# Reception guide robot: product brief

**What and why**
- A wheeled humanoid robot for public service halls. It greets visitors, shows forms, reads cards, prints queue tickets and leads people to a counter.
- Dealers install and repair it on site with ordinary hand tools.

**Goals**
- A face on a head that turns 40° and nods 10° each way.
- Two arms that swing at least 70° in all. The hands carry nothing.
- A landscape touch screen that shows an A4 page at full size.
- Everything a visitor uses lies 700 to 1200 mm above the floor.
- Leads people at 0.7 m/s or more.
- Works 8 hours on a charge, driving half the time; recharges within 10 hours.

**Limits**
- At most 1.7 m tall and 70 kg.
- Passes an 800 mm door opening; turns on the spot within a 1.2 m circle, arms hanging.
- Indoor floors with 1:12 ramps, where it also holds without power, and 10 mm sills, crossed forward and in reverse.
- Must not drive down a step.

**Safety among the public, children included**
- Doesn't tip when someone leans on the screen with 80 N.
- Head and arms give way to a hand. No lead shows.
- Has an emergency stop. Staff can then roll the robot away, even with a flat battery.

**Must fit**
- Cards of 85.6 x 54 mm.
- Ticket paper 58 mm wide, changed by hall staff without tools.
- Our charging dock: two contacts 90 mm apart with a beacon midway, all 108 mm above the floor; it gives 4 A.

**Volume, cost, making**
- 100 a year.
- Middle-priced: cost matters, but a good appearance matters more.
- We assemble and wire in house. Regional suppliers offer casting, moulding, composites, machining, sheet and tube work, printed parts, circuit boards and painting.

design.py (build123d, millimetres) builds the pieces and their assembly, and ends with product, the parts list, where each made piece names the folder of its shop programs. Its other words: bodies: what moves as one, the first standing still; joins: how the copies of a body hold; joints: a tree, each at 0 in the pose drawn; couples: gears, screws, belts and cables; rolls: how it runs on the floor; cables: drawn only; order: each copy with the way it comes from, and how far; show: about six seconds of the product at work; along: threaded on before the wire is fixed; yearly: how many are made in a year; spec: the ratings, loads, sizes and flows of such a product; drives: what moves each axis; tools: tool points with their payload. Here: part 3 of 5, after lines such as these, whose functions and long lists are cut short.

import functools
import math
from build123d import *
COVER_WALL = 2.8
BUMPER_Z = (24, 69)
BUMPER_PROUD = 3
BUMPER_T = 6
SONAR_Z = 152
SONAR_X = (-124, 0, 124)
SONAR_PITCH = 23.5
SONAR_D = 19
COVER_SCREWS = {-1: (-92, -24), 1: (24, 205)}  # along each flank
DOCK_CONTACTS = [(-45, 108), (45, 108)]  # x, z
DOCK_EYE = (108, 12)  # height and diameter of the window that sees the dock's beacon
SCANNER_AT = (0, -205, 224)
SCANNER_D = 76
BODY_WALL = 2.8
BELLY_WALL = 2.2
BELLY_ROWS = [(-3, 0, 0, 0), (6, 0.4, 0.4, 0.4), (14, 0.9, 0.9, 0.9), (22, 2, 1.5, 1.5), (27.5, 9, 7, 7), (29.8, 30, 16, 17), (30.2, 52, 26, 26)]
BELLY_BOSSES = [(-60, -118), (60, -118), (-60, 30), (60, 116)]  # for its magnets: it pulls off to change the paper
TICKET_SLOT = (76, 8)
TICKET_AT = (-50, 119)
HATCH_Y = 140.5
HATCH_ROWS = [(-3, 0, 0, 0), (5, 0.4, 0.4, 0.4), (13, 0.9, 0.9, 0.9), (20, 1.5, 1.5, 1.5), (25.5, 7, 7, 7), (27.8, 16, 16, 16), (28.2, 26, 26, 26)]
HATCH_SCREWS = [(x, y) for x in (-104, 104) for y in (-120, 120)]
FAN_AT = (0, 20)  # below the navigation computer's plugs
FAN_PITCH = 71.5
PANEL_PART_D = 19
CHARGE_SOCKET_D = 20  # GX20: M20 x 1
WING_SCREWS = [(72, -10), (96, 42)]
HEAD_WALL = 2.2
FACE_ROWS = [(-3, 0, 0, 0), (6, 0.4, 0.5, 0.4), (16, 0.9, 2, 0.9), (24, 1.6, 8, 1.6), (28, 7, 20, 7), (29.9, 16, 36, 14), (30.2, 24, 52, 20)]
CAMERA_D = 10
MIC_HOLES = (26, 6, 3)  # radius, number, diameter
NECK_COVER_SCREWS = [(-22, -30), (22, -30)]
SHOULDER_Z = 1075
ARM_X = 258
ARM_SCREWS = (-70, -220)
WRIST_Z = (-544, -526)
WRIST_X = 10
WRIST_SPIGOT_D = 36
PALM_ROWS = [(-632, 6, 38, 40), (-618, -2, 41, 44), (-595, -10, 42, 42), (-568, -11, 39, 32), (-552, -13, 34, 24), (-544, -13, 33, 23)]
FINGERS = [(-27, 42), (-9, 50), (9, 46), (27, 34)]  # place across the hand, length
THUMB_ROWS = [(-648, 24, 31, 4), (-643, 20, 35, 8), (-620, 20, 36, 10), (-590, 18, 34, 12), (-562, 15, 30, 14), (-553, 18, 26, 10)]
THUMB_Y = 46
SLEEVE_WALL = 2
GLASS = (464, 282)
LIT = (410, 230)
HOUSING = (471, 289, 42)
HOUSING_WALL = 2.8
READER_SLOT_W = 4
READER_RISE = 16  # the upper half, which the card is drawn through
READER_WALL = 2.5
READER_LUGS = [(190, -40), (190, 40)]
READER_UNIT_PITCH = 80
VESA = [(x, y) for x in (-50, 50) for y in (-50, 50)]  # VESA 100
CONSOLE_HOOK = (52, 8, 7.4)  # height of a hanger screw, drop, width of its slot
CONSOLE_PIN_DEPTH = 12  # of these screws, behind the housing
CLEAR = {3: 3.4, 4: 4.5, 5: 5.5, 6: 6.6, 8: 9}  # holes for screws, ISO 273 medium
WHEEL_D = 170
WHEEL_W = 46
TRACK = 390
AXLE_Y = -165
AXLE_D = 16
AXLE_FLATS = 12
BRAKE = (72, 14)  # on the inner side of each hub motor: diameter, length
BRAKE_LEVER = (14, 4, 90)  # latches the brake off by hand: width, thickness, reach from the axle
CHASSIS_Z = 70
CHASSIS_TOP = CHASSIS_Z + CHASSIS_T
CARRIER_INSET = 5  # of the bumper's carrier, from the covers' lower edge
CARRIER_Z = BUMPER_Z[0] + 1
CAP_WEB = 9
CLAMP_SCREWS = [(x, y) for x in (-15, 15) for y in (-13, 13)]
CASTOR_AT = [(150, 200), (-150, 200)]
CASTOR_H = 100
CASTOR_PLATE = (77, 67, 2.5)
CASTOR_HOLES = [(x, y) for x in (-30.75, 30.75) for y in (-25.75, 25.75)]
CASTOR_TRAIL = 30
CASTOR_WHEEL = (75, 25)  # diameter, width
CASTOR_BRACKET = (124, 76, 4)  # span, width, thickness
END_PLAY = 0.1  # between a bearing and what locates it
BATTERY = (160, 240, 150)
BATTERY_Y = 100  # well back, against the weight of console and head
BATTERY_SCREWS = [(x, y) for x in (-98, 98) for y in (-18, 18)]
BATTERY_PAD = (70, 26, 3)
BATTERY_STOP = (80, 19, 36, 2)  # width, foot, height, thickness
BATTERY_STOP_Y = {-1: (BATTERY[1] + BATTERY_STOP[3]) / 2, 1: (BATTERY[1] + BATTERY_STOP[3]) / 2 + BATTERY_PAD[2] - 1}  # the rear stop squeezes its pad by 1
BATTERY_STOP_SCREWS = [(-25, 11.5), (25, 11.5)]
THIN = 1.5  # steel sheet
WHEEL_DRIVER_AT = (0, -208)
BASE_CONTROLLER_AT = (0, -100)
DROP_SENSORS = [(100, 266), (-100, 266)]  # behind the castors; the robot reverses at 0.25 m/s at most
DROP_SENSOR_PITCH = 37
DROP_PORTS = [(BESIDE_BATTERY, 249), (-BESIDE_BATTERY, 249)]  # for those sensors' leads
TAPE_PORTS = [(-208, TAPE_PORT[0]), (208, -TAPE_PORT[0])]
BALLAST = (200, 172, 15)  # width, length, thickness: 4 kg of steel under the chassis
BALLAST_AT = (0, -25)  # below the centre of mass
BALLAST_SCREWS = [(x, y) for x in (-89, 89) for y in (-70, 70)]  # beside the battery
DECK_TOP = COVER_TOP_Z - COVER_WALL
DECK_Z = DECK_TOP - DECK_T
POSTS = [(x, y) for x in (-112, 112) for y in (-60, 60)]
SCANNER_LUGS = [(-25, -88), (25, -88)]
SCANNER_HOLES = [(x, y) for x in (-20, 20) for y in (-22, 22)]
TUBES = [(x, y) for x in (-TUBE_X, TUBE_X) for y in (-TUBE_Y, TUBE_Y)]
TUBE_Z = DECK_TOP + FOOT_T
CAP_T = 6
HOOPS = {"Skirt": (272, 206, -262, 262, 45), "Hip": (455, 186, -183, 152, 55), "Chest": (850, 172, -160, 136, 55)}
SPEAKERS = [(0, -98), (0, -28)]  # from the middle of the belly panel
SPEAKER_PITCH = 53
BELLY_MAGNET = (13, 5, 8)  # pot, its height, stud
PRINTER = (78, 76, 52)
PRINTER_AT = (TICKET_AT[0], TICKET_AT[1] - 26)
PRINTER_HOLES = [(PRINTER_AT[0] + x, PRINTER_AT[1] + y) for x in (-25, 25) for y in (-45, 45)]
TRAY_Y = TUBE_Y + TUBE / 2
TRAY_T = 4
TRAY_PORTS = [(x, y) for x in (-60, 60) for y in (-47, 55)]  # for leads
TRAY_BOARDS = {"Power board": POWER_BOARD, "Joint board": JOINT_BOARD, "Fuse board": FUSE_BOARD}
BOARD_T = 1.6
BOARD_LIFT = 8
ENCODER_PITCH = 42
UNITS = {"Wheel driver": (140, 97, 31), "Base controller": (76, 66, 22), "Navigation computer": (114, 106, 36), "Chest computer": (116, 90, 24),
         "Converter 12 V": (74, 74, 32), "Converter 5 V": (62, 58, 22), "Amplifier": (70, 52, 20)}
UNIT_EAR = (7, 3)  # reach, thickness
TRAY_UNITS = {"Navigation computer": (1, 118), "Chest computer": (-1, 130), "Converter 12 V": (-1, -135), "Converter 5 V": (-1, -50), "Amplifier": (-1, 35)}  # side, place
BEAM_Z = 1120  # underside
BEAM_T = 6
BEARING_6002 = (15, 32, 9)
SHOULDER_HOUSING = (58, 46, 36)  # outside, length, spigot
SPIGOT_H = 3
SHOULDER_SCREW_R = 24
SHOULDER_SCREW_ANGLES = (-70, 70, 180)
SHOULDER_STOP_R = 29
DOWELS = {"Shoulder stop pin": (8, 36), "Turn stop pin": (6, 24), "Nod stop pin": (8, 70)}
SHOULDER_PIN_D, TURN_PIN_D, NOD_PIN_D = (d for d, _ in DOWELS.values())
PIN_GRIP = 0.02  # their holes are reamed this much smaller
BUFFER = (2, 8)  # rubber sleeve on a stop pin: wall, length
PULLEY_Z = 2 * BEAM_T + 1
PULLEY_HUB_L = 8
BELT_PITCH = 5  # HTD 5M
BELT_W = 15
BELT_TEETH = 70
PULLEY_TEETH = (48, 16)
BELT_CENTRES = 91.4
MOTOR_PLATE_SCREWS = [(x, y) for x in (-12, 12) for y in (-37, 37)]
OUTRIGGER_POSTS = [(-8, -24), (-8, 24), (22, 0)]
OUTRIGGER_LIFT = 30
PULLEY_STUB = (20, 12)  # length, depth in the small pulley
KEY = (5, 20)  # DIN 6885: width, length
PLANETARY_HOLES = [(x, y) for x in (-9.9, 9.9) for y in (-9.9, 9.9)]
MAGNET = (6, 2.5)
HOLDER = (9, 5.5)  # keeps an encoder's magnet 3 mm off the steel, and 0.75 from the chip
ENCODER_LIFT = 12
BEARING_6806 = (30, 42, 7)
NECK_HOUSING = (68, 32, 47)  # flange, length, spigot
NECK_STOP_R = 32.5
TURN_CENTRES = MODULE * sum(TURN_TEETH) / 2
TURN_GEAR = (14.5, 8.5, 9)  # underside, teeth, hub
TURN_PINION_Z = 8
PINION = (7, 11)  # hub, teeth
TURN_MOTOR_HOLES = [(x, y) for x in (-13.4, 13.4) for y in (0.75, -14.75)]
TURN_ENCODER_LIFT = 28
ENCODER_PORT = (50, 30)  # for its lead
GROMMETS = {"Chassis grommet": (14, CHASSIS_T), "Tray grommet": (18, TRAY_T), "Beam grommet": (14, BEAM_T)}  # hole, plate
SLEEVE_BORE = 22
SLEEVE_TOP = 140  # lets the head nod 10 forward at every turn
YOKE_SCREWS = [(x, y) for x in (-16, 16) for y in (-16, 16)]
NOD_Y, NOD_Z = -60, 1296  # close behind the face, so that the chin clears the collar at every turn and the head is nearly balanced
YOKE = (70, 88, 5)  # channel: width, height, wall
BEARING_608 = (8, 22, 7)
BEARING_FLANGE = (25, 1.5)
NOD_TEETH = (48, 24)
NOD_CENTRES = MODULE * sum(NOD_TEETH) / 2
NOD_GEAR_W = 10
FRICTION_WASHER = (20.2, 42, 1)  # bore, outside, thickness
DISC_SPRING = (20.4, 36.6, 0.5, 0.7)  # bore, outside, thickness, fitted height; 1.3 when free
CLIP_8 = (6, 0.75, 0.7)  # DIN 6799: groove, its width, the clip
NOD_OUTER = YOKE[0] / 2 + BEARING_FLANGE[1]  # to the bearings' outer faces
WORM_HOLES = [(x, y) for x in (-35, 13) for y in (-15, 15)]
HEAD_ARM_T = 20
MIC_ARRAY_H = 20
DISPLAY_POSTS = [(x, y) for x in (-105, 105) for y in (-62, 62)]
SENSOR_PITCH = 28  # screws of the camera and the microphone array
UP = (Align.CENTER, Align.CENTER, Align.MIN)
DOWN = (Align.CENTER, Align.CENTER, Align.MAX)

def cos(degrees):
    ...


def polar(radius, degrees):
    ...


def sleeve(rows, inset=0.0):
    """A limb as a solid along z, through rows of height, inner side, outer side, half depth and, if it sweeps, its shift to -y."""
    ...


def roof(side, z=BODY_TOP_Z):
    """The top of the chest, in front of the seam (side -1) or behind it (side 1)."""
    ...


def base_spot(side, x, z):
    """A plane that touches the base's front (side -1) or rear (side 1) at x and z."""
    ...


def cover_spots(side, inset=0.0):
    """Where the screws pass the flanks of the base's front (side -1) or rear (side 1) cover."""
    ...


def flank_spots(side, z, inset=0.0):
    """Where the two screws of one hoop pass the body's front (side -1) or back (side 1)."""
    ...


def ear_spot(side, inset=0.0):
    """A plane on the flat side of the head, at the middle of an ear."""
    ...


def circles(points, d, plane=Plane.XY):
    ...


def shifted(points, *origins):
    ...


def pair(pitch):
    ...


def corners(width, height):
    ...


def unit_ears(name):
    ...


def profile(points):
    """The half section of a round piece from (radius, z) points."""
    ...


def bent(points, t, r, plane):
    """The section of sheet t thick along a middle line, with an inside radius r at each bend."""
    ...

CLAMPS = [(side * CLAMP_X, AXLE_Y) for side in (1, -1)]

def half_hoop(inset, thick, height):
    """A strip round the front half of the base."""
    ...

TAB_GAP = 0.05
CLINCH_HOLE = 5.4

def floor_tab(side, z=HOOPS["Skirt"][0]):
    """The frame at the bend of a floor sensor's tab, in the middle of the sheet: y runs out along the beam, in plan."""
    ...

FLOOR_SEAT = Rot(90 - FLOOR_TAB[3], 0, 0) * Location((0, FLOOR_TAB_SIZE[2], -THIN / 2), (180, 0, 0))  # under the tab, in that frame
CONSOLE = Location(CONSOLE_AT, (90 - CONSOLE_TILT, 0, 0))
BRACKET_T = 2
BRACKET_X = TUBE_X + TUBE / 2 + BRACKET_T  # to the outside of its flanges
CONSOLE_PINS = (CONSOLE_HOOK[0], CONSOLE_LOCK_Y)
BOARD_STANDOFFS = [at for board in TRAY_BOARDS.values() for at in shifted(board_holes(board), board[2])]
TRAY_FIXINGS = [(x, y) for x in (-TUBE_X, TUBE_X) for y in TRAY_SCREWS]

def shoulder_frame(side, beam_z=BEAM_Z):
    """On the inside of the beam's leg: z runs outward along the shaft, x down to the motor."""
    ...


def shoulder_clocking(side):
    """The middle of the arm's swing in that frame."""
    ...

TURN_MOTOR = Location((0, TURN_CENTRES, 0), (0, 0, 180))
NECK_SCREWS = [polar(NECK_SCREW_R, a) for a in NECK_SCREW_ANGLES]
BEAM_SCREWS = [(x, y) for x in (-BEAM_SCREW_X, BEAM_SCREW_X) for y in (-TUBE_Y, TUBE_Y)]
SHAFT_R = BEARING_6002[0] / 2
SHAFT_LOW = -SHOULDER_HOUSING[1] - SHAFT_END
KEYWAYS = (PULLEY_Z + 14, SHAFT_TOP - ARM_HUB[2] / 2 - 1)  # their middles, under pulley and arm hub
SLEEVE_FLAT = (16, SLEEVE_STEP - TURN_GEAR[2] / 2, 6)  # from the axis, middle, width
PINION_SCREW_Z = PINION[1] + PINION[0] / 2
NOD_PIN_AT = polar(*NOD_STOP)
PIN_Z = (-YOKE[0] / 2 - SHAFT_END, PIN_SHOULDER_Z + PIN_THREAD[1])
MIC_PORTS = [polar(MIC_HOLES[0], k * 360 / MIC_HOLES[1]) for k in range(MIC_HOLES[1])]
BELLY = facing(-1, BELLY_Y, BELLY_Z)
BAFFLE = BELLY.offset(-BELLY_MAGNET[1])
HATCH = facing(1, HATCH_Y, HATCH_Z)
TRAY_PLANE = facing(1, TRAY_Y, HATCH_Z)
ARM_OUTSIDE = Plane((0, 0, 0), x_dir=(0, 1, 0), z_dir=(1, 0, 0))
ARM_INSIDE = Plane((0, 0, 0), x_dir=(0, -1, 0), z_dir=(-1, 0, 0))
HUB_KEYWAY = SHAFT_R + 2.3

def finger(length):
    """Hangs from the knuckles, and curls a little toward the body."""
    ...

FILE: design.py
@functools.cache
def make_left_hand():
    with BuildPart() as room:
        add(sleeve(PALM_ROWS, SLEEVE_WALL))
        split(bisect_by=Plane.XY.offset(PALM_ROWS[0][0] + 8))
        split(bisect_by=Plane.XY.offset(WRIST_Z[0] - SLEEVE_WALL), keep=Keep.BOTTOM)
    with BuildPart() as hand:
        add(sleeve(PALM_ROWS))
        for y, length in FINGERS:
            with Locations((0, y, 0)):
                add(finger(length))
        add(room.part, mode=Mode.SUBTRACT)
        extrude(circles([(WRIST_X, 0)], WRIST_SPIGOT_D + 0.4, Plane.XY.offset(WRIST_Z[0])), amount=-4, mode=Mode.SUBTRACT)
    return hand.part


@functools.cache
def make_right_hand():
    with BuildPart() as hand:
        add(mirror(make_left_hand(), Plane.XZ, mode=Mode.PRIVATE))
    return hand.part


def thumb(side):
    """Glued on the front edge of the palm, whose origin it shares."""
    with BuildPart() as piece:
        with Locations((0, -side * THUMB_Y, 0)):
            add(sleeve(THUMB_ROWS))
        add(sleeve(PALM_ROWS, -TAB_GAP), mode=Mode.SUBTRACT)
    return piece.part


@functools.cache
def make_left_thumb():
    return thumb(1)


@functools.cache
def make_right_thumb():
    return thumb(-1)


# ---- Bought: fasteners ----
CAP_HEADS = {3: (5.5, 3, 2.5), 4: (7, 4, 3), 5: (8.5, 5, 4), 6: (10, 6, 5), 8: (13, 8, 6)}  # ISO 4762: across, high, key
BUTTON_HEADS = {3: (5.7, 1.65, 2), 4: (7.6, 2.2, 2.5), 5: (9.5, 2.75, 3), 6: (10.5, 3.3, 4), 8: (14, 4.4, 5)}  # ISO 7380
PAN_HEADS = {2.9: (5.5, 2.4, 2), 3.5: (6.6, 2.9, 2.5)}
NUTS = {4: (7, 3.2), 6: (10, 5.2), 8: (13, 6.8), 19: (22, 3), 20: (23, 2), 22: (27, 6)}  # across flats, high
THIN_NUT_H = 3  # ISO 4035 M6
# Medium thread lock also goes on every set screw, and on every screw of the running gear and the drives.
SCREWS = {
    "Axle screw": ("ISO4762", 5, 30), "Ballast screw, thread lock": ("ISO4762", 5, 20),
    "Castor screw": ("ISO7380", 8, 20), "Floor sensor screw": ("TAPPING", 2.9, 6.5),
    "Battery screw": ("ISO4762", 5, 8), "Post screw": ("ISO4762", 8, 20), "Column screw": ("ISO4762", 8, 25), "Driver screw, thread lock": ("ISO4762", 4, 8),
    "Drop sensor screw": ("ISO4762", 3, 6), "Scanner screw": ("ISO4762", 3, 6), "Scanner bracket screw": ("ISO4762", 4, 6),
    "Base cover screw": ("ISO7380", 4, 8), "Tray screw": ("TAPPING", 3.5, 9.5), "Unit screw": ("ISO4762", 4, 8), "Board screw": ("ISO7380", 3, 8),
    "Speaker screw": ("TAPPING", 2.9, 6.5), "Printer screw": ("TAPPING", 2.9, 9.5), "Beam screw": ("ISO4762", 6, 16),
    "Motor plate screw": ("ISO4762", 4, 14), "Outrigger screw": ("ISO7380", 4, 12), "Spar screw": ("ISO4762", 5, 14),
    "Shoulder housing screw": ("ISO4762", 4, 14), "Shoulder motor screw": ("ISO4762", 3, 12), "Pulley set screw": ("ISO4026", 4, 8),
    "Motor pulley set screw": ("ISO4026", 4, 5), "Encoder screw": ("ISO7380", 3, 8), "Neck housing screw": ("ISO7380", 4, 16),
    "Turn motor screw": ("ISO7380", 3, 8), "Pinion set screw": ("ISO4026", 4, 5), "Turn gear set screw": ("ISO4026", 5, 8),
    "Yoke screw": ("ISO4762", 4, 12), "Neck cover screw": ("TAPPING", 2.9, 13), "Nod motor screw": ("ISO7380", 4, 10),
    "Clutch screw": ("ISO7380", 3, 25), "Head arm set screw": ("ISO4026", 4, 12), "Head frame screw, thread lock": ("ISO7380", 5, 12),
    "Display screw": ("ISO4762", 3, 8), "Sensor screw": ("ISO4762", 3, 8), "Face screw": ("ISO4762", 4, 12), "Rim screw": ("TAPPING", 2.9, 13),
    "Head back screw": ("ISO7380", 3, 10), "Body screw": ("ISO7380", 4, 8), "Wing screw": ("ISO7380", 4, 16), "Hatch screw": ("ISO7380", 4, 10),
    "Hanger screw, thread lock": ("ISO4762", 4, 6),
    "Fan screw": ("ISO7380", 4, 40), "Console screw": ("ISO7380", 4, 12), "Console lock screw": ("ISO7380", 4, 8), "Reader plate screw": ("ISO7380", 4, 12),
    "Reader screw": ("ISO7380", 3, 8), "Reader case screw": ("TAPPING", 2.9, 13), "Arm screw": ("ISO7380", 4, 65), "Forearm screw": ("TAPPING", 3.5, 13),
}


def hexagon(across, plane=Plane.XY):
    with BuildSketch(plane) as sketch:
        RegularPolygon(across / 2, 6, major_radius=False)
    return sketch.sketch


@functools.cache
def make_screw(name):
    """Its origin is the middle of the face that bears on the work; a set screw's is its top."""
    kind, d, length = SCREWS[name]
    across, high, key = {"ISO4762": CAP_HEADS, "ISO7380": BUTTON_HEADS, "TAPPING": PAN_HEADS, "ISO4026": {d: (d, 0, d / 2)}}[kind][d]
    r, point = across / 2, (0.1 * d, 0.8 * d) if kind == "TAPPING" else (0.385 * d, min(0.12 * d, 0.6))
    head = {"ISO4762": [(r, 0), (r, 0.9 * high), (r - 0.1 * high, high)], "ISO7380": [(r, 0), (r, 0.15 * high), (0.82 * r, 0.6 * high), (0.45 * r, high)],
            "TAPPING": [(r, 0), (r, 0.6 * high), (0.65 * r, high)], "ISO4026": []}[kind]
    with BuildPart() as screw:
        revolve(profile([(0, -length), (point[0], -length), (d / 2, point[1] - length), (d / 2, 0), *head, (0, high)]), Axis.Z)
        extrude(hexagon(0.7 * key if kind == "TAPPING" else key, Plane.XY.offset(high)), amount=-0.55 * (high or d), mode=Mode.SUBTRACT)
    return screw.part


@functools.cache
def make_ring(bore, outside, length):
    """A washer, sleeve or magnet that stands on z = 0."""
    with BuildPart() as ring:
        revolve(profile([(bore / 2, 0), (outside / 2, 0), (outside / 2, length), (bore / 2, length)]), Axis.Z)
    return ring.part


GROMMET_LIP = 1.5


@functools.cache
def make_grommet(name):
    """Its groove takes a plate that lies on z = 0."""
    (hole, t), lip = GROMMETS[name], GROMMET_LIP
    r, bore = hole / 2, hole / 2 - 2
    with BuildPart() as grommet:
        revolve(profile([(bore, -lip), (r, -lip), (r + lip, 0), (r, 0), (r, t), (r + lip, t), (r, t + lip), (bore, t + lip)]), Axis.Z)
    return grommet.part


@functools.cache
def make_nut(d, high=None):
    with BuildPart() as nut:
        extrude(hexagon(NUTS[d][0]), amount=high or NUTS[d][1])
        Hole(d / 2)
    return nut.part


@functools.cache
def make_lock_nut(d):
    """With a nylon insert, ISO 10511."""
    (across, high), top = NUTS[d], d + 1
    with BuildPart() as nut:
        extrude(hexagon(across), amount=high)
        revolve(profile([(0, high), (0.47 * across, high), (0.4 * across, top), (0, top)]), Axis.Z)
        Hole(d / 2)
    return nut.part


@functools.cache
def make_pot_magnet():
    """Its face lies on z = 0."""
    d, high, stud = BELLY_MAGNET
    with BuildPart() as magnet:
        Cylinder(d / 2, high, align=UP)
        Cylinder(2, high + stud, align=UP)
    return magnet.part


@functools.cache
def make_loom_bush():
    """Lines the yoke's floor, whose top lies on z = 0."""
    r, low = SLEEVE_BORE / 2 - 0.05, 0.5 - YOKE[2]
    with BuildPart() as bush:
        revolve(profile([(r - 1.2, low), (r, low), (r, 0), (r + 2, 0), (r + 2, 1), (r, 1), (r - 1.2, 0)]), Axis.Z)
    return bush.part


@functools.cache
def make_clinch_nut():
    with BuildPart() as nut:
        revolve(profile([(2, -0.9), (CLINCH_HOLE / 2, -0.9), (CLINCH_HOLE / 2, 0), (3.95, 0), (3.95, 2), (2, 2)]), Axis.Z)
    return nut.part


STUD_L = 6
HATCH_LIFT = HATCH_Y + HATCH_ROWS[-1][0] - BELLY_WALL - TRAY_Y - TRAY_T


@functools.cache
def make_standoff(d, length, stud=STUD_L):
    """Hexagonal, with a stud under z = 0 and a thread in its top."""
    with BuildPart() as standoff:
        extrude(hexagon(CAP_HEADS[d][0]), amount=length)
        Cylinder(d / 2, stud, align=DOWN)
        extrude(circles([(0, 0)], d, Plane.XY.offset(length)), amount=-min(length - 2, 10), mode=Mode.SUBTRACT)
    return standoff.part


@functools.cache
def make_dowel(d, length):
    with BuildPart() as dowel:
        Cylinder(d / 2, length, align=UP)
        chamfer(dowel.edges().filter_by(GeomType.CIRCLE), 0.5)
    return dowel.part


def make_buffer(pin):
    return make_ring(pin, pin + 2 * BUFFER[0], BUFFER[1])


@functools.cache
def make_circlip(clip):
    r, wide = clip[0] / 2, 0.08 * clip[0] + 1.1
    with BuildPart() as ring:
        with BuildSketch():
            with Locations((0, 0.2 * wide)):
                Circle(r + 0.8 * wide)
            with Locations((0, -r - 0.5)):
                RectangleRounded(10, 2.4 * wide, 1)
            Circle(r, mode=Mode.SUBTRACT)
            Rectangle(3.3, 2 * r, align=(Align.CENTER, Align.MAX), mode=Mode.SUBTRACT)
            add(circles([(x, -r - 1.3) for x in (-3.3, 3.3)], 1.7), mode=Mode.SUBTRACT)
        extrude(amount=clip[2])
    return ring.part


@functools.cache
def make_e_clip():
    """It is open to -y."""
    with BuildPart() as clip:
        with BuildSketch():
            Circle(6)
            Circle(CLIP_8[0] / 2, mode=Mode.SUBTRACT)
            Rectangle(5.3, 6, align=(Align.CENTER, Align.MAX), mode=Mode.SUBTRACT)
        extrude(amount=CLIP_8[2])
    return clip.part


@functools.cache
def make_disc_spring():
    """As fitted; its outer edge stands on z = 0."""
    bore, outside, t, high = DISC_SPRING
    with BuildPart() as spring:
        revolve(profile([(bore / 2, high - t), (outside / 2, 0), (outside / 2, t), (bore / 2, high)]), Axis.Z)
    return spring.part


@functools.cache
def make_key():
    with BuildPart() as key:
        with BuildSketch():
            SlotOverall(KEY[1], KEY[0])
        extrude(amount=KEY[0])
    return key.part


# ---- Bought: bearings, belts and motors ----
INNER_RINGS = {BEARING_6002: 20.4, BEARING_6806: 34.2, BEARING_608: 12.5}


def make_inner_ring(bearing):
    return make_ring(bearing[0], INNER_RINGS[bearing], bearing[2])


def make_outer_ring(bearing):
    """With its balls and shields."""
    return make_ring(INNER_RINGS[bearing] + 0.1, *bearing[1:])


@functools.cache
def make_flanged_ring():
    with BuildPart() as ring:
        add(make_outer_ring(BEARING_608))
        add(make_ring(BEARING_608[1] - 1, *BEARING_FLANGE))
    return ring.part


PITCH_R = [teeth * BELT_PITCH / 2 / math.pi for teeth in PULLEY_TEETH]
BELT_LAND, BELT_BACK = 0.57, 1.17  # inside and outside the pitch line
BELT_TOOTH = [(-1.8, 0), (-1.4, 1), (-0.6, 1.9), (0.6, 1.9), (1.4, 1), (1.8, 0)]
PULLEY_FLANGE_T = 1.5
PULLEY_FACE = BELT_W + 2
PULLEY_HUBS = (32, 17)
PULLEY_BORES = (15, 8)
PULLEY_SCREWS = ((90,), (90, 0))  # where their set screws enter
PULLEY_L = PULLEY_HUB_L + PULLEY_FACE + 2 * PULLEY_FLANGE_T


def pulley(k):
    """The large (0) or the small (1) pulley: the hub with its set screws, then the teeth between two flanges."""
    tip, teeth_z = PITCH_R[k] - BELT_LAND, PULLEY_HUB_L + PULLEY_FLANGE_T
    with BuildPart() as wheel:
        Cylinder(PULLEY_HUBS[k] / 2, PULLEY_HUB_L, align=UP)
        with Locations((0, 0, PULLEY_HUB_L), (0, 0, teeth_z + PULLEY_FACE)):
            Cylinder(tip + 2, PULLEY_FLANGE_T, align=UP)
        with BuildSketch(Plane.XY.offset(teeth_z)):
            Circle(tip)
            with PolarLocations(tip, PULLEY_TEETH[k]):
                Polygon((0.3, 2.1), (-1.1, 1.55), (-2.15, 0.7), (-2.15, -0.7), (-1.1, -1.55), (0.3, -2.1), align=None, mode=Mode.SUBTRACT)
        extrude(amount=PULLEY_FACE)
        Hole(PULLEY_BORES[k] / 2)
        for angle in PULLEY_SCREWS[k]:
            extrude(circles([(0, PULLEY_HUB_L / 2)], 4, Plane.YZ.rotated((0, 0, angle))), amount=PULLEY_HUBS[k] / 2, mode=Mode.SUBTRACT)
    return wheel.part


@functools.cache
def make_shoulder_pulley():
    with BuildPart() as wheel:
        add(pulley(0))
        Box(HUB_KEYWAY, KEY[0] + 0.03, 40, align=(Align.MAX, Align.CENTER, Align.MIN), mode=Mode.SUBTRACT)
        extrude(circles([(SHOULDER_STOP_R, 0)], SHOULDER_PIN_D - PIN_GRIP), amount=40, mode=Mode.SUBTRACT)
    return wheel.part


@functools.cache
def make_motor_pulley():
    return pulley(1)


def belt_point(s, out):
    """The point s along the belt from the far side of the large pulley, out beyond the pitch line."""
    if s > BELT_TEETH * BELT_PITCH / 2:
        x, y = belt_point(BELT_TEETH * BELT_PITCH - s, out)
        return x, -y
    large, small = PITCH_R
    lean = math.degrees(math.asin((large - small) / BELT_CENTRES))
    wrap, run = large * math.radians(90 + lean), BELT_CENTRES * cos(lean)
    if s < wrap:
        return polar(large + out, 180 - math.degrees(s / large))
    if s < wrap + run:
        return shifted([polar(large + out, 90 - lean)], polar(s - wrap, -lean))[0]
    return shifted([polar(small + out, math.degrees((BELT_TEETH * BELT_PITCH / 2 - s) / small))], (BELT_CENTRES, 0))[0]


@functools.cache
def make_timing_belt():
    with BuildPart() as belt:
        with BuildSketch():
            Polygon(*[belt_point(k * BELT_PITCH / 2, BELT_BACK) for k in range(2 * BELT_TEETH)][::-1], align=None)
            teeth = [belt_point(k * BELT_PITCH + u, -BELT_LAND - depth) for k in range(BELT_TEETH) for u, depth in BELT_TOOTH]
            Polygon(*teeth[::-1], align=None, mode=Mode.SUBTRACT)
        extrude(amount=BELT_W)
    return belt.part


@functools.cache
def make_motor_shaft(d, length, flat, flat_l):
    """Its flat looks to +y."""
    with BuildPart() as shaft:
        revolve(profile([(0, -5), (d / 2, -5), (d / 2, length - 0.4), (d / 2 - 0.4, length), (0, length)]), Axis.Z)
        with Locations((0, flat - d / 2, length - flat_l)):
            Box(d, d, length, align=(Align.CENTER, Align.MIN, Align.MIN), mode=Mode.SUBTRACT)
    return shaft.part


SHOULDER_MOTOR_L = 96.5
TURN_MOTOR_L = 57.3
TURN_MOTOR_OFFSET = 7
WORM_BOX = (58, 40, 33)
WORM_MOTOR_END = 92


@functools.cache
def make_shoulder_motor():
    with BuildPart() as motor:
        revolve(profile([(4.1, 2.5), (11, 2.5), (11, 0), (18, 0), (18, -39.5), (17.6, -39.5), (17.6, 1 - SHOULDER_MOTOR_L), (16.6, -SHOULDER_MOTOR_L),
                         (0, -SHOULDER_MOTOR_L), (0, -5.1), (4.1, -5.1)]), Axis.Z)
        extrude(circles(PLANETARY_HOLES, 3), amount=-7, mode=Mode.SUBTRACT)
        with Locations((0, 0, -SHOULDER_MOTOR_L)):
            Box(12, 7, 5, align=DOWN)  # socket
    return motor.part

@functools.cache
def make_turn_motor():
    with BuildPart() as motor:
        with Locations((0, -TURN_MOTOR_OFFSET)):
            Cylinder(18.5, 26.5, align=DOWN)
            Cylinder(17.25, TURN_MOTOR_L, align=DOWN)
            with Locations((0, 0, -TURN_MOTOR_L)):
                Box(12, 7, 5, align=DOWN)  # socket
        Cylinder(6, 6, align=UP)
        extrude(circles([(0, 0)], 6.1, Plane.XY.offset(-5.1)), amount=12, mode=Mode.SUBTRACT)
        extrude(circles(TURN_MOTOR_HOLES, 3), amount=-3, mode=Mode.SUBTRACT)  # a longer screw would jam its gears
    return motor.part


@functools.cache
def make_nod_motor():
    with BuildPart() as motor:
        with BuildSketch():
            with Locations(((WORM_HOLES[0][0] + WORM_HOLES[-1][0]) / 2, 0)):
                RectangleRounded(*WORM_BOX[:2], 3)
        extrude(amount=-WORM_BOX[2])
        extrude(circles([(0, -WORM_BOX[2] / 2)], 31.5, Plane.YZ), amount=-WORM_MOTOR_END)
        with Locations((-WORM_MOTOR_END - 2.5, 0, -WORM_BOX[2] / 2)):
            Box(5, 12, 7)  # socket
        Cylinder(6.5, 1, align=UP)
        extrude(circles([(0, 0)], 8.1, Plane.XY.offset(-5.1)), amount=7, mode=Mode.SUBTRACT)
        extrude(circles(WORM_HOLES, 4), amount=-6, mode=Mode.SUBTRACT)
    return motor.part


AXLE_L = 90  # inward from the middle of the wheel
BRAKE_Z = -WHEEL_W / 2 + 0.5
RIM_D = 132


@functools.cache
def make_hub_motor_stator():
    """With the brake's housing and its release lever; the motor's leads leave through the hollow axle."""
    r, end = AXLE_D / 2, BRAKE_Z - BRAKE[1]
    with BuildPart() as stator:
        revolve(profile([(4, -AXLE_L), (r, -AXLE_L), (r, end), (BRAKE[0] / 2 - 2, end), (BRAKE[0] / 2, end + 2), (BRAKE[0] / 2, BRAKE_Z), (r, BRAKE_Z),
                         (r, -14), (53, -14), (53, 14), (0, 14), (0, -40), (4, -40)]), Axis.Z)
        with Locations(*[(0, y, -AXLE_L) for y in (-AXLE_FLATS / 2 - 2, AXLE_FLATS / 2 + 2)]):
            Box(AXLE_D, 4, AXLE_L + end - 1, align=UP, mode=Mode.SUBTRACT)
        with BuildSketch(Plane.XY.offset(end + 2)):
            with Locations((0, BRAKE_LEVER[2] / 2 + r)):
                SlotOverall(BRAKE_LEVER[2] - 2 * r, BRAKE_LEVER[0], rotation=90)
        extrude(amount=BRAKE_LEVER[1])
    return stator.part


@functools.cache
def make_hub_motor_rotor():
    r, half = RIM_D / 2, WHEEL_W / 2 - 1
    with BuildPart() as rotor:
        revolve(profile([(AXLE_D / 2 + 0.05, -half), (r, -half), (r, half), (r - 8, half), (r - 12, half - 3), (0, half - 3), (0, 14.2), (53.5, 14.2),
                         (53.5, -14.2), (AXLE_D / 2 + 0.05, -14.2)]), Axis.Z)
    return rotor.part


@functools.cache
def make_tyre():
    with BuildPart() as tyre:
        Cylinder(WHEEL_D / 2, WHEEL_W)
        fillet(tyre.edges().filter_by(GeomType.CIRCLE), 13)
        Hole(RIM_D / 2)
    return tyre.part


CASTOR_AXLE = Plane((0, CASTOR_TRAIL, CASTOR_WHEEL[0] / 2 - CASTOR_H), x_dir=(0, 1, 0), z_dir=(1, 0, 0))
CASTOR_FORK = (32, 2.5, 25, -11.5)  # between its legs, sheet, radius of its race, height of its crown


@functools.cache
def make_castor_plate():
    long, wide, t = CASTOR_PLATE
    with BuildPart() as plate:
        with BuildSketch():
            RectangleRounded(long, wide, 6)
            add(circles(CASTOR_HOLES, 8.2), mode=Mode.SUBTRACT)
        extrude(amount=-t)
        revolve(profile([(0, -t), (18, -t), (23, -6.9), (5, -6.9), (5, -14.1), (7.4, -14.1), (5, -16.5), (0, -16.5)]), Axis.Z)  # race and king pin
    return plate.part


@functools.cache
def make_castor_fork():
    (gap, t, race, crown), axle = CASTOR_FORK, CASTOR_AXLE.origin.Z
    x = (gap + t) / 2
    with BuildPart() as fork:
        extrude(bent([(-x, axle - 12), (-x, crown - t / 2), (x, crown - t / 2), (x, axle - 12)], t, 1.5 * t, Plane.XZ), amount=50, both=True)
        with BuildSketch(Plane.YZ):
            Polygon((-race, crown), (-race, crown - 9), (CASTOR_TRAIL - 5, axle - 10), (CASTOR_TRAIL + 10, axle - 10), (CASTOR_TRAIL + 10, axle + 5), (race, crown), align=None)
        extrude(amount=gap, both=True, mode=Mode.INTERSECT)
        revolve(profile([(0, crown), (race, crown), (race - 2, -7), (0, -7)]), Axis.Z)
        Cylinder(5.05, 30, mode=Mode.SUBTRACT)
        extrude(circles([(0, 0)], 8, CASTOR_AXLE), amount=gap / 2 + t + 4, both=True)
    return fork.part


@functools.cache
def make_castor_wheel():
    with BuildPart() as wheel:
        extrude(circles([(0, 0)], CASTOR_WHEEL[0], CASTOR_AXLE), amount=CASTOR_WHEEL[1] / 2, both=True)
        fillet(wheel.edges().filter_by(GeomType.CIRCLE), 4)
        extrude(circles([(0, 0)], 18, CASTOR_AXLE), amount=CASTOR_FORK[0] / 2 - 0.2, both=True)
        extrude(circles([(0, 0)], 8.1, CASTOR_AXLE), amount=CASTOR_FORK[0], both=True, mode=Mode.SUBTRACT)
    return wheel.part


# ---- Bought: supply, computers, sensors and displays ----
BATTERY_SOCKET = (60, 8, 20, 115)  # on its rear face: width, depth, height, place
SOCKET_STRIP = (10, 2, 8)  # width, height, place from the end of a unit


@functools.cache
def make_battery():
    with BuildPart() as battery:
        Box(*BATTERY, align=UP)
        fillet(battery.edges().filter_by(Axis.Z), 5)
        with Locations((0, (BATTERY[1] + BATTERY_SOCKET[1]) / 2, BATTERY_SOCKET[3])):
            Box(*BATTERY_SOCKET[:3])
    return battery.part


@functools.cache
def make_unit(name):
    """A boxed unit with two screw ears, cooling ribs, and a strip of sockets at each end of its top."""
    wide, long, high = UNITS[name]
    with BuildPart() as unit:
        Box(wide, long, high, align=UP)
        fillet(unit.edges().filter_by(Axis.Z), 3)
        with BuildSketch():
            RectangleRounded(wide + 4 * UNIT_EAR[0] - 2, 12, 3)
            add(circles(unit_ears(name), CLEAR[4]), mode=Mode.SUBTRACT)
        extrude(amount=UNIT_EAR[1])
        with Locations((0, 0, high)):
            with GridLocations(8, 0, int(wide // 8) - 2, 1):
                Box(4, long - 32, 3, align=DOWN, mode=Mode.SUBTRACT)
            with GridLocations(0, long - 2 * SOCKET_STRIP[2], 1, 2):
                Box(wide - 10, *SOCKET_STRIP[:2], align=UP)
    return unit.part


SCANNER_H = 41


@functools.cache
def make_scanner():
    r = SCANNER_D / 2
    with BuildPart() as scanner:
        revolve(profile([(0, 0), (r, 0), (r, 17), (r - 2, 18), (r - 2, SCANNER_H - 3), (r - 5, SCANNER_H), (0, SCANNER_H)]), Axis.Z)
        extrude(circles(SCANNER_HOLES, 3), amount=5, mode=Mode.SUBTRACT)
    return scanner.part


SONAR_BACK = -COVER_WALL - 12


@functools.cache
def make_sonar():
    """Sender and receiver stand flush in the cover."""
    with BuildPart() as sonar:
        with Locations((0, 0, SONAR_BACK)):
            Box(48, 24, 11.5, align=UP)
        extrude(circles(pair(SONAR_PITCH), SONAR_D), amount=-COVER_WALL - 1)
        extrude(circles(pair(SONAR_PITCH), SONAR_D - 4), amount=-1, mode=Mode.SUBTRACT)
    return sonar.part


@functools.cache
def make_dock_receiver():
    """Its window stands flush in the cover."""
    with BuildPart() as receiver:
        with Locations((0, 0, SONAR_BACK)):
            Box(30, 20, 11.8, align=UP)
        extrude(circles([(0, 0)], DOCK_EYE[1]), amount=-COVER_WALL - 1)
    return receiver.part


@functools.cache
def make_drop_sensor():
    with BuildPart() as sensor:
        with BuildSketch():
            SlotCenterToCenter(DROP_SENSOR_PITCH, 7.5)
            add(circles(pair(DROP_SENSOR_PITCH), 3.2), mode=Mode.SUBTRACT)
        extrude(amount=THIN)
        Box(29, 13, 13, align=UP)
        extrude(circles(pair(19), 7, Plane.XY.offset(13)), amount=-1, mode=Mode.SUBTRACT)
    return sensor.part


TAPE_Z = (30, 64)


@functools.cache
def make_tape_switch():
    return half_hoop(BUMPER_T - BUMPER_PROUD, CARRIER_INSET - BUMPER_T + BUMPER_PROUD, TAPE_Z[1] - TAPE_Z[0])


SPEAKER_FLANGE = 0.8


@functools.cache
def make_speaker():
    with BuildPart() as speaker:
        with BuildSketch():
            RectangleRounded(66, 66, 7)
            add(circles(corners(SPEAKER_PITCH, SPEAKER_PITCH), 3.6), mode=Mode.SUBTRACT)
        extrude(amount=SPEAKER_FLANGE)
        revolve(profile([(0, -33), (22.5, -33), (22.5, -19), (25.5, -19), (30, 0), (0, 0)]), Axis.Z)
        revolve(profile([(0, -11), (9, -15), (28, SPEAKER_FLANGE), (0, SPEAKER_FLANGE)]), Axis.Z, mode=Mode.SUBTRACT)
    return speaker.part


PRINTER_FLANGE = 3


@functools.cache
def make_printer():
    """Its paper lid opens to the front, and its chute reaches the belly panel's slot; its origin is the baffle's."""
    with BuildPart() as printer:
        with Locations(PRINTER_AT):
            Box(*PRINTER, align=DOWN)
            Box(PRINTER[0] + 4, PRINTER[1] + 24, PRINTER_FLANGE, align=UP)
            Box(PRINTER[0], PRINTER[1], 10, align=UP)
        with BuildSketch():
            with Locations(TICKET_AT):
                SlotOverall(TICKET_SLOT[0] - 2, TICKET_SLOT[1] - 2)
                Rectangle(60, 1.5, mode=Mode.SUBTRACT)
        extrude(amount=BELLY_ROWS[-1][0] + BELLY_MAGNET[1])
        extrude(circles(PRINTER_HOLES, CLEAR[3]), amount=PRINTER_FLANGE, mode=Mode.SUBTRACT)
    return printer.part


MONITOR_BACK = HOUSING_WALL - HOUSING[2]
MONITOR_T = 18
MONITOR_SOCKETS = (-10, 36, 40, 14)  # place, width, height, depth


@functools.cache
def make_monitor():
    with BuildPart() as monitor:
        with BuildSketch():
            RectangleRounded(*GLASS, 6)
        extrude(amount=-3)
        Box(GLASS[0] - 16, GLASS[1] - 16, MONITOR_T, align=DOWN)
        extrude(circles(VESA + READER_LUGS, 14), amount=MONITOR_BACK)
        with Locations((MONITOR_SOCKETS[0], 0, -MONITOR_T)):
            Box(*MONITOR_SOCKETS[1:], align=DOWN)
        Box(LIT[0] + 2, LIT[1] + 2, 1, align=DOWN, mode=Mode.SUBTRACT)
        extrude(circles(VESA + READER_LUGS, 4, Plane.XY.offset(MONITOR_BACK)), amount=10, mode=Mode.SUBTRACT)
    return monitor.part


@functools.cache
def make_monitor_panel():
    with BuildPart() as panel:
        Box(*LIT, 1, align=DOWN)
    return panel.part


DISPLAY = (235, 150, 12)
DISPLAY_TOP = FACE_ROWS[-1][0] - HEAD_WALL - 0.2


@functools.cache
def make_display():
    """Stands on four posts on the head frame, whose origin it shares."""
    with BuildPart() as display:
        with Locations((0, 0, DISPLAY_TOP)):
            Box(*DISPLAY, align=DOWN)
        extrude(circles(DISPLAY_POSTS, 7), amount=DISPLAY_TOP - DISPLAY[2])
        extrude(circles(DISPLAY_POSTS, 3), amount=7, mode=Mode.SUBTRACT)
    return display.part


@functools.cache
def make_camera():
    with BuildPart() as camera:
        Box(38, 16, 12, align=UP)
        Cylinder(CAMERA_D / 2 - 0.4, FACE_ROWS[-1][0] - 0.5, align=UP)
        extrude(circles(pair(SENSOR_PITCH), 3), amount=7, mode=Mode.SUBTRACT)
    return camera.part


@functools.cache
def make_microphones():
    with BuildPart() as array:
        extrude(circles(pair(SENSOR_PITCH), 7), amount=MIC_ARRAY_H)
        with Locations((0, 0, MIC_ARRAY_H)):
            Cylinder(MIC_HOLES[0] + 6, 6, align=DOWN)
        extrude(circles(MIC_PORTS, 2, Plane.XY.offset(MIC_ARRAY_H)), amount=-1, mode=Mode.SUBTRACT)
        extrude(circles(pair(SENSOR_PITCH), 3), amount=7, mode=Mode.SUBTRACT)
    return array.part


READER_SCREW_PAIR = [(0, y) for y, _ in pair(READER_UNIT_PITCH)]


def card_reader(wide, high):
    with BuildPart() as reader:
        Box(wide, 100, high, align=UP)
        extrude(circles(READER_SCREW_PAIR, 3), amount=6, mode=Mode.SUBTRACT)
    return reader.part


@functools.cache
def make_swipe_reader():
    with BuildPart() as reader:
        add(card_reader(26, HOUSING[2] + READER_RISE - READER_WALL - 0.5))
        with Locations((0, 0, HOUSING[2] + 1)):
            Box(READER_SLOT_W - 1.5, 100, READER_RISE, align=UP, mode=Mode.SUBTRACT)
    return reader.part


@functools.cache
def make_identity_reader():
    return card_reader(70, HOUSING[2] - READER_WALL - 1)


FAN_T = 25
GUARD_WIRE = 1.6


@functools.cache
def make_fan_frame():
    with BuildPart() as frame:
        with BuildSketch():
            RectangleRounded(80, 80, 4)
            Circle(38.2, mode=Mode.SUBTRACT)
            add(circles(corners(FAN_PITCH, FAN_PITCH), 4.3), mode=Mode.SUBTRACT)
        extrude(amount=FAN_T)
        with BuildSketch():
            Circle(17.5)
            Rectangle(78, 4)
            Rectangle(4, 78)
        extrude(amount=3)
        Cylinder(1.5, 15, align=UP)
    return frame.part


@functools.cache
def make_fan_rotor():
    with BuildPart() as rotor:
        with Locations((0, 0, 3.2)):
            Cylinder(17.5, FAN_T - 4, align=UP)
            Cylinder(1.55, 12, align=UP, mode=Mode.SUBTRACT)
        with Locations((0, 0, 14)):
            with PolarLocations(26, 7):
                Box(20, 1.2, 20, rotation=(40, 0, 0))
    return rotor.part


@functools.cache
def make_fan_guard():
    with BuildPart() as guard:
        with BuildSketch():
            for r in (38, 30, 22, 14, 6):
                Circle(r)
                Circle(r - GUARD_WIRE, mode=Mode.SUBTRACT)
            for turn in (45, -45):
                Rectangle(FAN_PITCH / cos(45), GUARD_WIRE, rotation=turn)
            add(circles(corners(FAN_PITCH, FAN_PITCH), CLEAR[4] + 2 * GUARD_WIRE))
            add(circles(corners(FAN_PITCH, FAN_PITCH), CLEAR[4]), mode=Mode.SUBTRACT)
        extrude(amount=GUARD_WIRE)
    return guard.part


PANEL_PART_L = 26


@functools.cache
def make_panel_part(hollow):
    """A push button: a bezel and a threaded barrel."""
    r = PANEL_PART_D / 2
    with BuildPart() as part:
        revolve(profile([(0, -PANEL_PART_L), (r - 2, -PANEL_PART_L), (r - 2, -14), (r, -14), (r, 0), (r + 1.5, 0), (r + 1.5, 1), (r, 2), (r - 2, 2),
                         (r - 2, 2 - hollow), (0, 2 - hollow)]), Axis.Z)
    return part.part


GX20_ENDS = (-8.5, 13)  # of its shell, from the panel's back
GX20_FLANGE = (24, 2.5)
GX20_BORE = (17, 12)  # for the plug: across, deep
GX20_PINS = (11, 2.5)  # apart, thick
GX20_PIN_ENDS = (-13.5, 11)  # solder cups and tips


@functools.cache
def make_charging_socket():
    """GX20: its flange lies behind the panel; its nut and the charger's plug screw onto its front."""
    r, flange_r, bore_r, (back, front) = CHARGE_SOCKET_D / 2, GX20_FLANGE[0] / 2, GX20_BORE[0] / 2, GX20_ENDS
    with BuildPart() as socket:
        revolve(profile([(0, back), (r, back), (r, -GX20_FLANGE[1]), (flange_r, -GX20_FLANGE[1]), (flange_r, 0), (r, 0), (r, front), (bore_r, front),
                         (bore_r, front - GX20_BORE[1]), (0, front - GX20_BORE[1])]), Axis.Z)
        extrude(circles(pair(GX20_PINS[0]), GX20_PINS[1], Plane.XY.offset(GX20_PIN_ENDS[0])), amount=GX20_PIN_ENDS[1] - GX20_PIN_ENDS[0])
    return socket.part


STOP_TRAVEL = 5
STOP_BUTTON_L = 36


@functools.cache
def make_stop_body():
    with BuildPart() as body:
        revolve(profile([(0, -STOP_BUTTON_L), (10, -STOP_BUTTON_L), (10, -13), (11, -13), (11, 0), (14.7, 0), (14.7, 11), (9.1, 11), (9.1, 5), (0, 5)]), Axis.Z)
    return body.part


@functools.cache
def make_stop_head():
    with BuildPart() as head:
        revolve(profile([(0, 5 + STOP_TRAVEL), (9, 5 + STOP_TRAVEL), (9, 20), (20, 20), (20, 39), (0, 39)]), Axis.Z)
        fillet(head.edges().group_by(Axis.Z)[-1].filter_by(GeomType.CIRCLE), 9)
    return head.part


# ---- Where each copy stands: the left one (+x) or the front one comes first ----
FLIP = (180, 0, 0)
SIDES = (1, -1)
ROBOT = Location()


def spots(frame, points=((0, 0),), z=0.0, turn=(0, 0, 0)):
    """Places at points of a frame, z above it."""
    frame = frame.location if isinstance(frame, Plane) else frame
    return [frame * Location((x, y, z), turn) for x, y in points]


def on_each(frames, *args, **words):
    return [place for frame in frames for place in spots(frame, *args, **words)]


def radial(frames, radius, z):
    """The places of set screws that enter from +y."""
    return on_each(frames, [(0, radius)], z, (-90, 0, 0))


def sideways(side, x, y, z):
    """A frame whose z points out of the robot's left (side 1) or right (side -1), and whose y points up."""
    return Plane((side * x, y, z), x_dir=(0, side, 0), z_dir=(side, 0, 0)).location


def both_ends(z):
    return [Location((0, 0, z), (0, 0, turn)) for turn in (0, 180)]


WHEELS = [sideways(side, TRACK / 2, AXLE_Y, WHEEL_D / 2) for side in SIDES]
REAR_DROPS = spots(ROBOT, DROP_SENSORS, CHASSIS_Z, FLIP)
FRONT_DROPS = [floor_tab(side) * FLOOR_SEAT for side in SIDES]
CASTORS = spots(ROBOT, CASTOR_AT, CASTOR_H)
SONARS = [base_spot(side, x, SONAR_Z).location for side in (-1, 1) for x in SONAR_X]
DOCK = [base_spot(1, x, z).location for x, z in DOCK_CONTACTS]
BASE_UNITS = {"Wheel driver": WHEEL_DRIVER_AT, "Base controller": BASE_CONTROLLER_AT}
UNIT_PLACES = {name: spots(ROBOT, [at], CHASSIS_TOP)[0] for name, at in BASE_UNITS.items()}
UNIT_PLACES |= {name: spots(TRAY_PLANE, [(0, y)], TRAY_T * (side > 0), (0, 90 - 90 * side, 0))[0] for name, (side, y) in TRAY_UNITS.items()}
BOARD_Z = TRAY_T + BOARD_LIFT
POWER, JOINTS, FUSES = spots(TRAY_PLANE, [board[2] for board in TRAY_BOARDS.values()], BOARD_Z)
FLANKS = [spot.location for side in (-1, 1) for z, *_ in HOOPS.values() for spot in flank_spots(side, z)]
CONSOLE_BACK = CONSOLE * Pos(0, 0, -HOUSING[2] - TAB_GAP)
HATCH_OUT, HATCH_IN = HATCH_ROWS[-1][0], HATCH_ROWS[-1][0] - BELLY_WALL
FAN = spots(HATCH, [FAN_AT], HATCH_IN, FLIP)
SHOULDERS = [shoulder_frame(side).location for side in SIDES]
HOUSINGS = [frame * Rot(0, 0, shoulder_clocking(side)) for side, frame in zip(SIDES, SHOULDERS)]
SHOULDER_MOTORS = on_each(SHOULDERS, [(BELT_CENTRES, 0)], BEAM_T)
MOTOR_PULLEYS = on_each(SHOULDERS, [(BELT_CENTRES, 0)], PULLEY_Z)
OUTRIGGERS = on_each(SHOULDER_MOTORS, z=BEAM_T + OUTRIGGER_LIFT)
OUTRIGGER_BEARINGS = on_each(OUTRIGGERS, z=BEAM_T + BEARING_FLANGE[1], turn=FLIP)
SHOULDER_BEARINGS = [place for frame in SHOULDERS for z in (SPIGOT_H - BEARING_6002[2], -SHOULDER_HOUSING[1]) for place in spots(frame, z=z)]
ARMS = [Location((side * ARM_X, 0, SHOULDER_Z), (0, 0, 90 - 90 * side)) for side in SIDES]
OUTSIDES, INSIDES = ([arm * plane.location for arm in ARMS] for plane in (ARM_OUTSIDE, ARM_INSIDE))
ARM_POINTS = [(0, z) for z in ARM_SCREWS]
NECK = Pos(0, 0, BEAM_Z)
NECK_BEARINGS = [NECK * Pos(0, 0, z) for z in (SPIGOT_H - BEARING_6806[2], -NECK_HOUSING[1])]
TURN_GEAR_AT = NECK * Location((0, 0, TURN_GEAR[0]), (0, 0, -90))
TURN_PINION = NECK * Location((0, TURN_CENTRES, TURN_PINION_Z + sum(PINION)), FLIP)
NOD = sideways(1, 0, NOD_Y, NOD_Z)
NOD_BEARINGS = [sideways(side, NOD_OUTER, NOD_Y, NOD_Z) * Rot(*FLIP) for side in SIDES]
NOD_MOTOR = Plane((YOKE[0] / 2, NOD_Y + NOD_CENTRES, NOD_Z), x_dir=(0, 0, -1), z_dir=(-1, 0, 0)).location
NOD_GEAR_Z = HEAD_ARM_T / 2 + FRICTION_WASHER[2]
NOD_PINION = NOD * Location((NOD_CENTRES, 0, NOD_GEAR_Z + (NOD_GEAR_W - PINION[1]) / 2), (0, 0, 180 / NOD_TEETH[1]))
EARS = [ear_spot(side).location for side in SIDES]
WING_SEATS = [roof(math.copysign(1, y)).location * Pos(side * x, y) for side in SIDES for x, y in WING_SCREWS]
# The faces that the encoders' standoffs are screwed into: shoulders, head turn, head nod.
ENCODER_FEET = [housing * Location((0, 0, -SHOULDER_HOUSING[1]), (180, 0, 90)) for housing in HOUSINGS]
ENCODER_FEET += [NECK * Pos(0, TURN_CENTRES, BEAM_T), sideways(-1, YOKE[0] / 2, NOD_Y, NOD_Z)]
ENCODERS = [foot * Pos(0, 0, lift) for foot, lift in zip(ENCODER_FEET, (ENCODER_LIFT, ENCODER_LIFT, TURN_ENCODER_LIFT, ENCODER_LIFT))]
HOLDERS = on_each(SHOULDERS, z=SHAFT_LOW, turn=FLIP) + spots(TURN_PINION, turn=FLIP) + spots(NOD, z=PIN_Z[0], turn=FLIP)
STOP_GAP = 0.5  # under a stop pin
SHOULDER_STOPS = on_each(SHOULDERS, [(SHOULDER_STOP_R, 0)], STOP_GAP)
TURN_STOP = spots(NECK, [(0, -NECK_STOP_R)], STOP_GAP)
NOD_PIN = spots(NOD, [NOD_PIN_AT], -DOWELS["Nod stop pin"][1] / 2)
WASHER_T = 1.6
SMALL_WASHER = (4.3, 9, 0.8)
BATTERY_AT = Pos(0, BATTERY_Y, CHASSIS_TOP)
BATTERY_STOPS = [BATTERY_AT * Rot(0, 0, turn) * Pos(0, BATTERY_STOP_Y[way]) for way, turn in ((-1, 180), (1, 0))]
CAP_TOP = (WHEEL_D + AXLE_FLATS) / 2 + CAP_WEB


def console_pins(x, y):
    return [CONSOLE_BACK * Location((side * x, y, -CONSOLE_PIN_DEPTH), (0, side * 90, 0)) for side in SIDES]


def length(name):
    return SCREWS[name][2]


PLACES = {
    "Chassis plate": spots(ROBOT, z=CHASSIS_Z),
    "Chassis grommet": spots(ROBOT, DROP_PORTS + TAPE_PORTS, CHASSIS_Z),
    "Ballast plate": spots(ROBOT, z=CHASSIS_Z - BALLAST[2]),
    "Ballast screw, thread lock": spots(ROBOT, shifted(BALLAST_SCREWS, BALLAST_AT), CHASSIS_Z - BALLAST[2], FLIP),
    "Bumper carrier": both_ends(CARRIER_Z),
    "Tape switch": both_ends(TAPE_Z[0]),
    "Bumper strip": both_ends(BUMPER_Z[0]),
    "Axle clamp": spots(ROBOT, CLAMPS, CHASSIS_TOP),
    "Axle cap": spots(ROBOT, CLAMPS, CAP_TOP, FLIP),
    "Axle screw": spots(ROBOT, shifted(CLAMP_SCREWS, *CLAMPS), CAP_TOP),
    "Hub motor stator": WHEELS, "Hub motor rotor": WHEELS, "Tyre": WHEELS,
    "Castor bracket": CASTORS, "Castor plate": CASTORS, "Castor fork": CASTORS, "Castor wheel": CASTORS,
    "Castor screw": on_each(CASTORS, CASTOR_HOLES, -CASTOR_PLATE[2], FLIP),
    "Castor nut": on_each(CASTORS, CASTOR_HOLES, CASTOR_BRACKET[2]),
    "Drop sensor": REAR_DROPS + FRONT_DROPS,
    "Drop sensor screw": on_each(REAR_DROPS, pair(DROP_SENSOR_PITCH), THIN),
    "Floor sensor screw": on_each(FRONT_DROPS, pair(DROP_SENSOR_PITCH), THIN),
    **{name: [place] for name, place in UNIT_PLACES.items()},
    "Driver screw, thread lock": [place for name in BASE_UNITS for place in spots(UNIT_PLACES[name], unit_ears(name), UNIT_EAR[1])],
    "Battery stop": BATTERY_STOPS,
    "Battery": [BATTERY_AT],
    "Battery pad": spots(BATTERY_STOPS[1], [(0, -BATTERY_STOP[3] / 2)], BATTERY_STOP[2] - BATTERY_PAD[1] / 2 - 2, (90, 0, 0)),
    "Battery strap": [BATTERY_AT],
    "Battery screw": spots(BATTERY_AT, BATTERY_SCREWS, THIN) + on_each(BATTERY_STOPS, BATTERY_STOP_SCREWS, BATTERY_STOP[3]),
    "Deck post": spots(ROBOT, POSTS, CHASSIS_TOP),
    "Post screw": spots(ROBOT, POSTS, CHASSIS_Z, FLIP),
    "Deck": spots(ROBOT, z=DECK_Z),
    "Scanner bracket": [Pos(SCANNER_AT)],
    "Laser scanner": [Pos(SCANNER_AT)],
    "Scanner screw": spots(Pos(SCANNER_AT), SCANNER_HOLES, -BRACKET_T, FLIP),
    "Scanner bracket screw": spots(ROBOT, SCANNER_LUGS, DECK_Z - BRACKET_T, FLIP),
    "Front base cover": [ROBOT], "Rear base cover": [ROBOT],
    "Base cover screw": [spot.location for side in COVER_SCREWS for spot in cover_spots(side)],
    "Ultrasonic sensor": SONARS,
    "Dock receiver": spots(base_spot(1, 0, DOCK_EYE[0])),
    "Dock contact": DOCK,
    "Dock washer": on_each(DOCK, z=-COVER_WALL, turn=FLIP),
    "Dock thin nut": on_each(DOCK, z=-COVER_WALL - WASHER_T, turn=FLIP),
    "Dock nut": on_each(DOCK, z=-COVER_WALL - WASHER_T - THIN_NUT_H, turn=FLIP),

    "Column foot": spots(ROBOT, z=DECK_TOP),
    "Column tube": spots(ROBOT, TUBES, TUBE_Z),
    "Column cap": [Location((x, y, BEAM_Z - CAP_T), (0, 0, 180 * (x < 0))) for x, y in TUBES],
    "Column screw": spots(ROBOT, POSTS, TUBE_Z),
    **{f"{name} hoop": spots(ROBOT, z=z) for name, (z, *_) in HOOPS.items()},
    "Hoop nut": on_each(FLANKS, z=-BODY_WALL - TAB_GAP - THIN, turn=FLIP),
    "Screen bracket": spots(CONSOLE_BACK, z=-BRACKET_T),
    "Bracket nut": [place for y in CONSOLE_PINS for place in on_each(console_pins(BRACKET_X - BRACKET_T, y), turn=FLIP)],
    "Hanger screw, thread lock": console_pins(BRACKET_X, CONSOLE_HOOK[0]),
    "Baffle": spots(BAFFLE),
    "Loudspeaker": spots(BAFFLE, SPEAKERS),
    "Speaker screw": spots(BAFFLE, shifted(corners(SPEAKER_PITCH, SPEAKER_PITCH), *SPEAKERS), SPEAKER_FLANGE),
    "Ticket printer": spots(BAFFLE),
    "Printer screw": spots(BAFFLE, PRINTER_HOLES, PRINTER_FLANGE),
    "Belly panel": spots(BELLY), "Belt": spots(BELLY),
    "Belly magnet": spots(BAFFLE, BELLY_BOSSES),
    "Board tray": spots(TRAY_PLANE),
    "Tray grommet": spots(TRAY_PLANE, TRAY_PORTS),
    "Tray screw": spots(TRAY_PLANE, TRAY_FIXINGS, TRAY_T),
    "Unit screw": [place for name in TRAY_UNITS for place in spots(UNIT_PLACES[name], unit_ears(name), UNIT_EAR[1])],
    "Board standoff": spots(TRAY_PLANE, BOARD_STANDOFFS),
    "Power board": [POWER], "Joint board": [JOINTS], "Fuse board": [FUSES],
    "Board screw": spots(TRAY_PLANE, BOARD_STANDOFFS, BOARD_Z + BOARD_T),
    "Hatch standoff": spots(TRAY_PLANE, HATCH_SCREWS, TRAY_T),

    "Shoulder beam": [NECK],
    "Beam grommet": spots(NECK, [ENCODER_PORT]),
    "Beam screw": spots(NECK, BEAM_SCREWS, BEAM_T),
    "Shoulder housing": HOUSINGS,
    "Shoulder housing screw": on_each(HOUSINGS, [polar(SHOULDER_SCREW_R, a) for a in SHOULDER_SCREW_ANGLES], BEAM_T),
    "Shoulder bearing outer ring": SHOULDER_BEARINGS, "Shoulder bearing inner ring": SHOULDER_BEARINGS,
    "Shoulder shaft": SHOULDERS,
    "Shoulder circlip": on_each(SHOULDERS, z=-SHOULDER_HOUSING[1] - END_PLAY, turn=FLIP),
    "Shoulder key": [place for frame in SHOULDERS for z in KEYWAYS for place in spots(frame, [(3 - SHAFT_R, 0)], z, (0, -90, 0))],
    "Shoulder pulley": on_each(SHOULDERS, z=PULLEY_Z),
    "Pulley set screw": radial(SHOULDERS, SHAFT_R + length("Pulley set screw"), PULLEY_Z + PULLEY_HUB_L / 2),
    "Shoulder stop pin": SHOULDER_STOPS,
    "Shoulder buffer": SHOULDER_STOPS,
    "Turn buffer": TURN_STOP,
    "Shoulder motor": SHOULDER_MOTORS, "Shoulder motor shaft": SHOULDER_MOTORS,
    "Shoulder motor screw": on_each(SHOULDER_MOTORS, PLANETARY_HOLES, BEAM_T),
    "Motor plate": SHOULDER_MOTORS,
    "Motor plate washer": on_each(SHOULDER_MOTORS, MOTOR_PLATE_SCREWS, BEAM_T),
    "Motor plate screw": on_each(SHOULDER_MOTORS, MOTOR_PLATE_SCREWS, BEAM_T + SMALL_WASHER[2]),
    "Motor pulley": MOTOR_PULLEYS,
    "Motor pulley set screw": [place for frame in MOTOR_PULLEYS for angle, seat in zip(PULLEY_SCREWS[1], (3, 4))  # on the shaft's flat, and on its round
                               for place in radial([frame * Rot(0, 0, angle - 90)], seat + length("Motor pulley set screw"), PULLEY_HUB_L / 2)],
    "Pulley stub": on_each(MOTOR_PULLEYS, z=PULLEY_L - PULLEY_STUB[1]),
    "Outrigger standoff": on_each(SHOULDER_MOTORS, OUTRIGGER_POSTS, BEAM_T),
    "Outrigger": OUTRIGGERS,
    "Outrigger screw": on_each(OUTRIGGERS, OUTRIGGER_POSTS, BEAM_T),
    "Outrigger bearing outer ring": OUTRIGGER_BEARINGS, "Outrigger bearing inner ring": OUTRIGGER_BEARINGS,
    "Timing belt": on_each(SHOULDERS, z=PULLEY_Z + PULLEY_HUB_L + PULLEY_FLANGE_T + 1),
    "Magnet holder": HOLDERS,
    "Encoder magnet": on_each(HOLDERS, z=HOLDER[1] - MAGNET[1]),
    "Encoder standoff": on_each(ENCODER_FEET[:2] + ENCODER_FEET[3:], pair(ENCODER_PITCH)),
    "Long encoder standoff": spots(ENCODER_FEET[2], pair(ENCODER_PITCH)),
    "Encoder board": ENCODERS,
    "Encoder screw": on_each(ENCODERS, pair(ENCODER_PITCH), BOARD_T),

    "Neck housing": [NECK],
    "Neck housing screw": spots(NECK, NECK_SCREWS, BEAM_T),
    "Neck bearing outer ring": NECK_BEARINGS, "Neck bearing inner ring": NECK_BEARINGS,
    "Neck sleeve": [NECK],
    "Neck circlip": spots(NECK, z=-NECK_HOUSING[1] - END_PLAY, turn=FLIP),
    "Turn gear": [TURN_GEAR_AT],
    "Turn gear set screw": radial([NECK * Rot(0, 0, 180)], SLEEVE_FLAT[0] + length("Turn gear set screw"), SLEEVE_FLAT[1]),
    "Turn stop pin": TURN_STOP,
    "Turn motor": [NECK * TURN_MOTOR], "Turn motor shaft": [NECK * TURN_MOTOR],
    "Turn motor screw": spots(NECK * TURN_MOTOR, TURN_MOTOR_HOLES, BEAM_T),
    "Turn pinion": [TURN_PINION],
    "Pinion set screw": radial([TURN_PINION], 2.5 + length("Pinion set screw"), PINION_SCREW_Z) + radial([NOD_PINION], 3 + length("Pinion set screw"), PINION_SCREW_Z),
    "Neck cover": spots(NECK, z=SLEEVE_TOP),
    "Neck cover screw": spots(NECK, NECK_COVER_SCREWS, SLEEVE_TOP + YOKE[2]),
    "Yoke": [Pos(0, NOD_Y, NOD_Z)],
    "Loom bush": spots(NECK, z=SLEEVE_TOP + YOKE[2]),
    "Yoke screw": spots(NECK, YOKE_SCREWS, SLEEVE_TOP + YOKE[2]),
    "Nod motor": [NOD_MOTOR],
    "Nod motor shaft": [NOD_MOTOR * Rot(0, 0, 90 - 180 / NOD_TEETH[1])],
    "Nod motor screw": spots(NOD_MOTOR, WORM_HOLES, YOKE[2]),
    "Nod pinion": [NOD_PINION],
    "Nod bearing outer ring": NOD_BEARINGS, "Nod bearing inner ring": NOD_BEARINGS,
    "Cross pin": [NOD],
    "Head arm": [NOD],
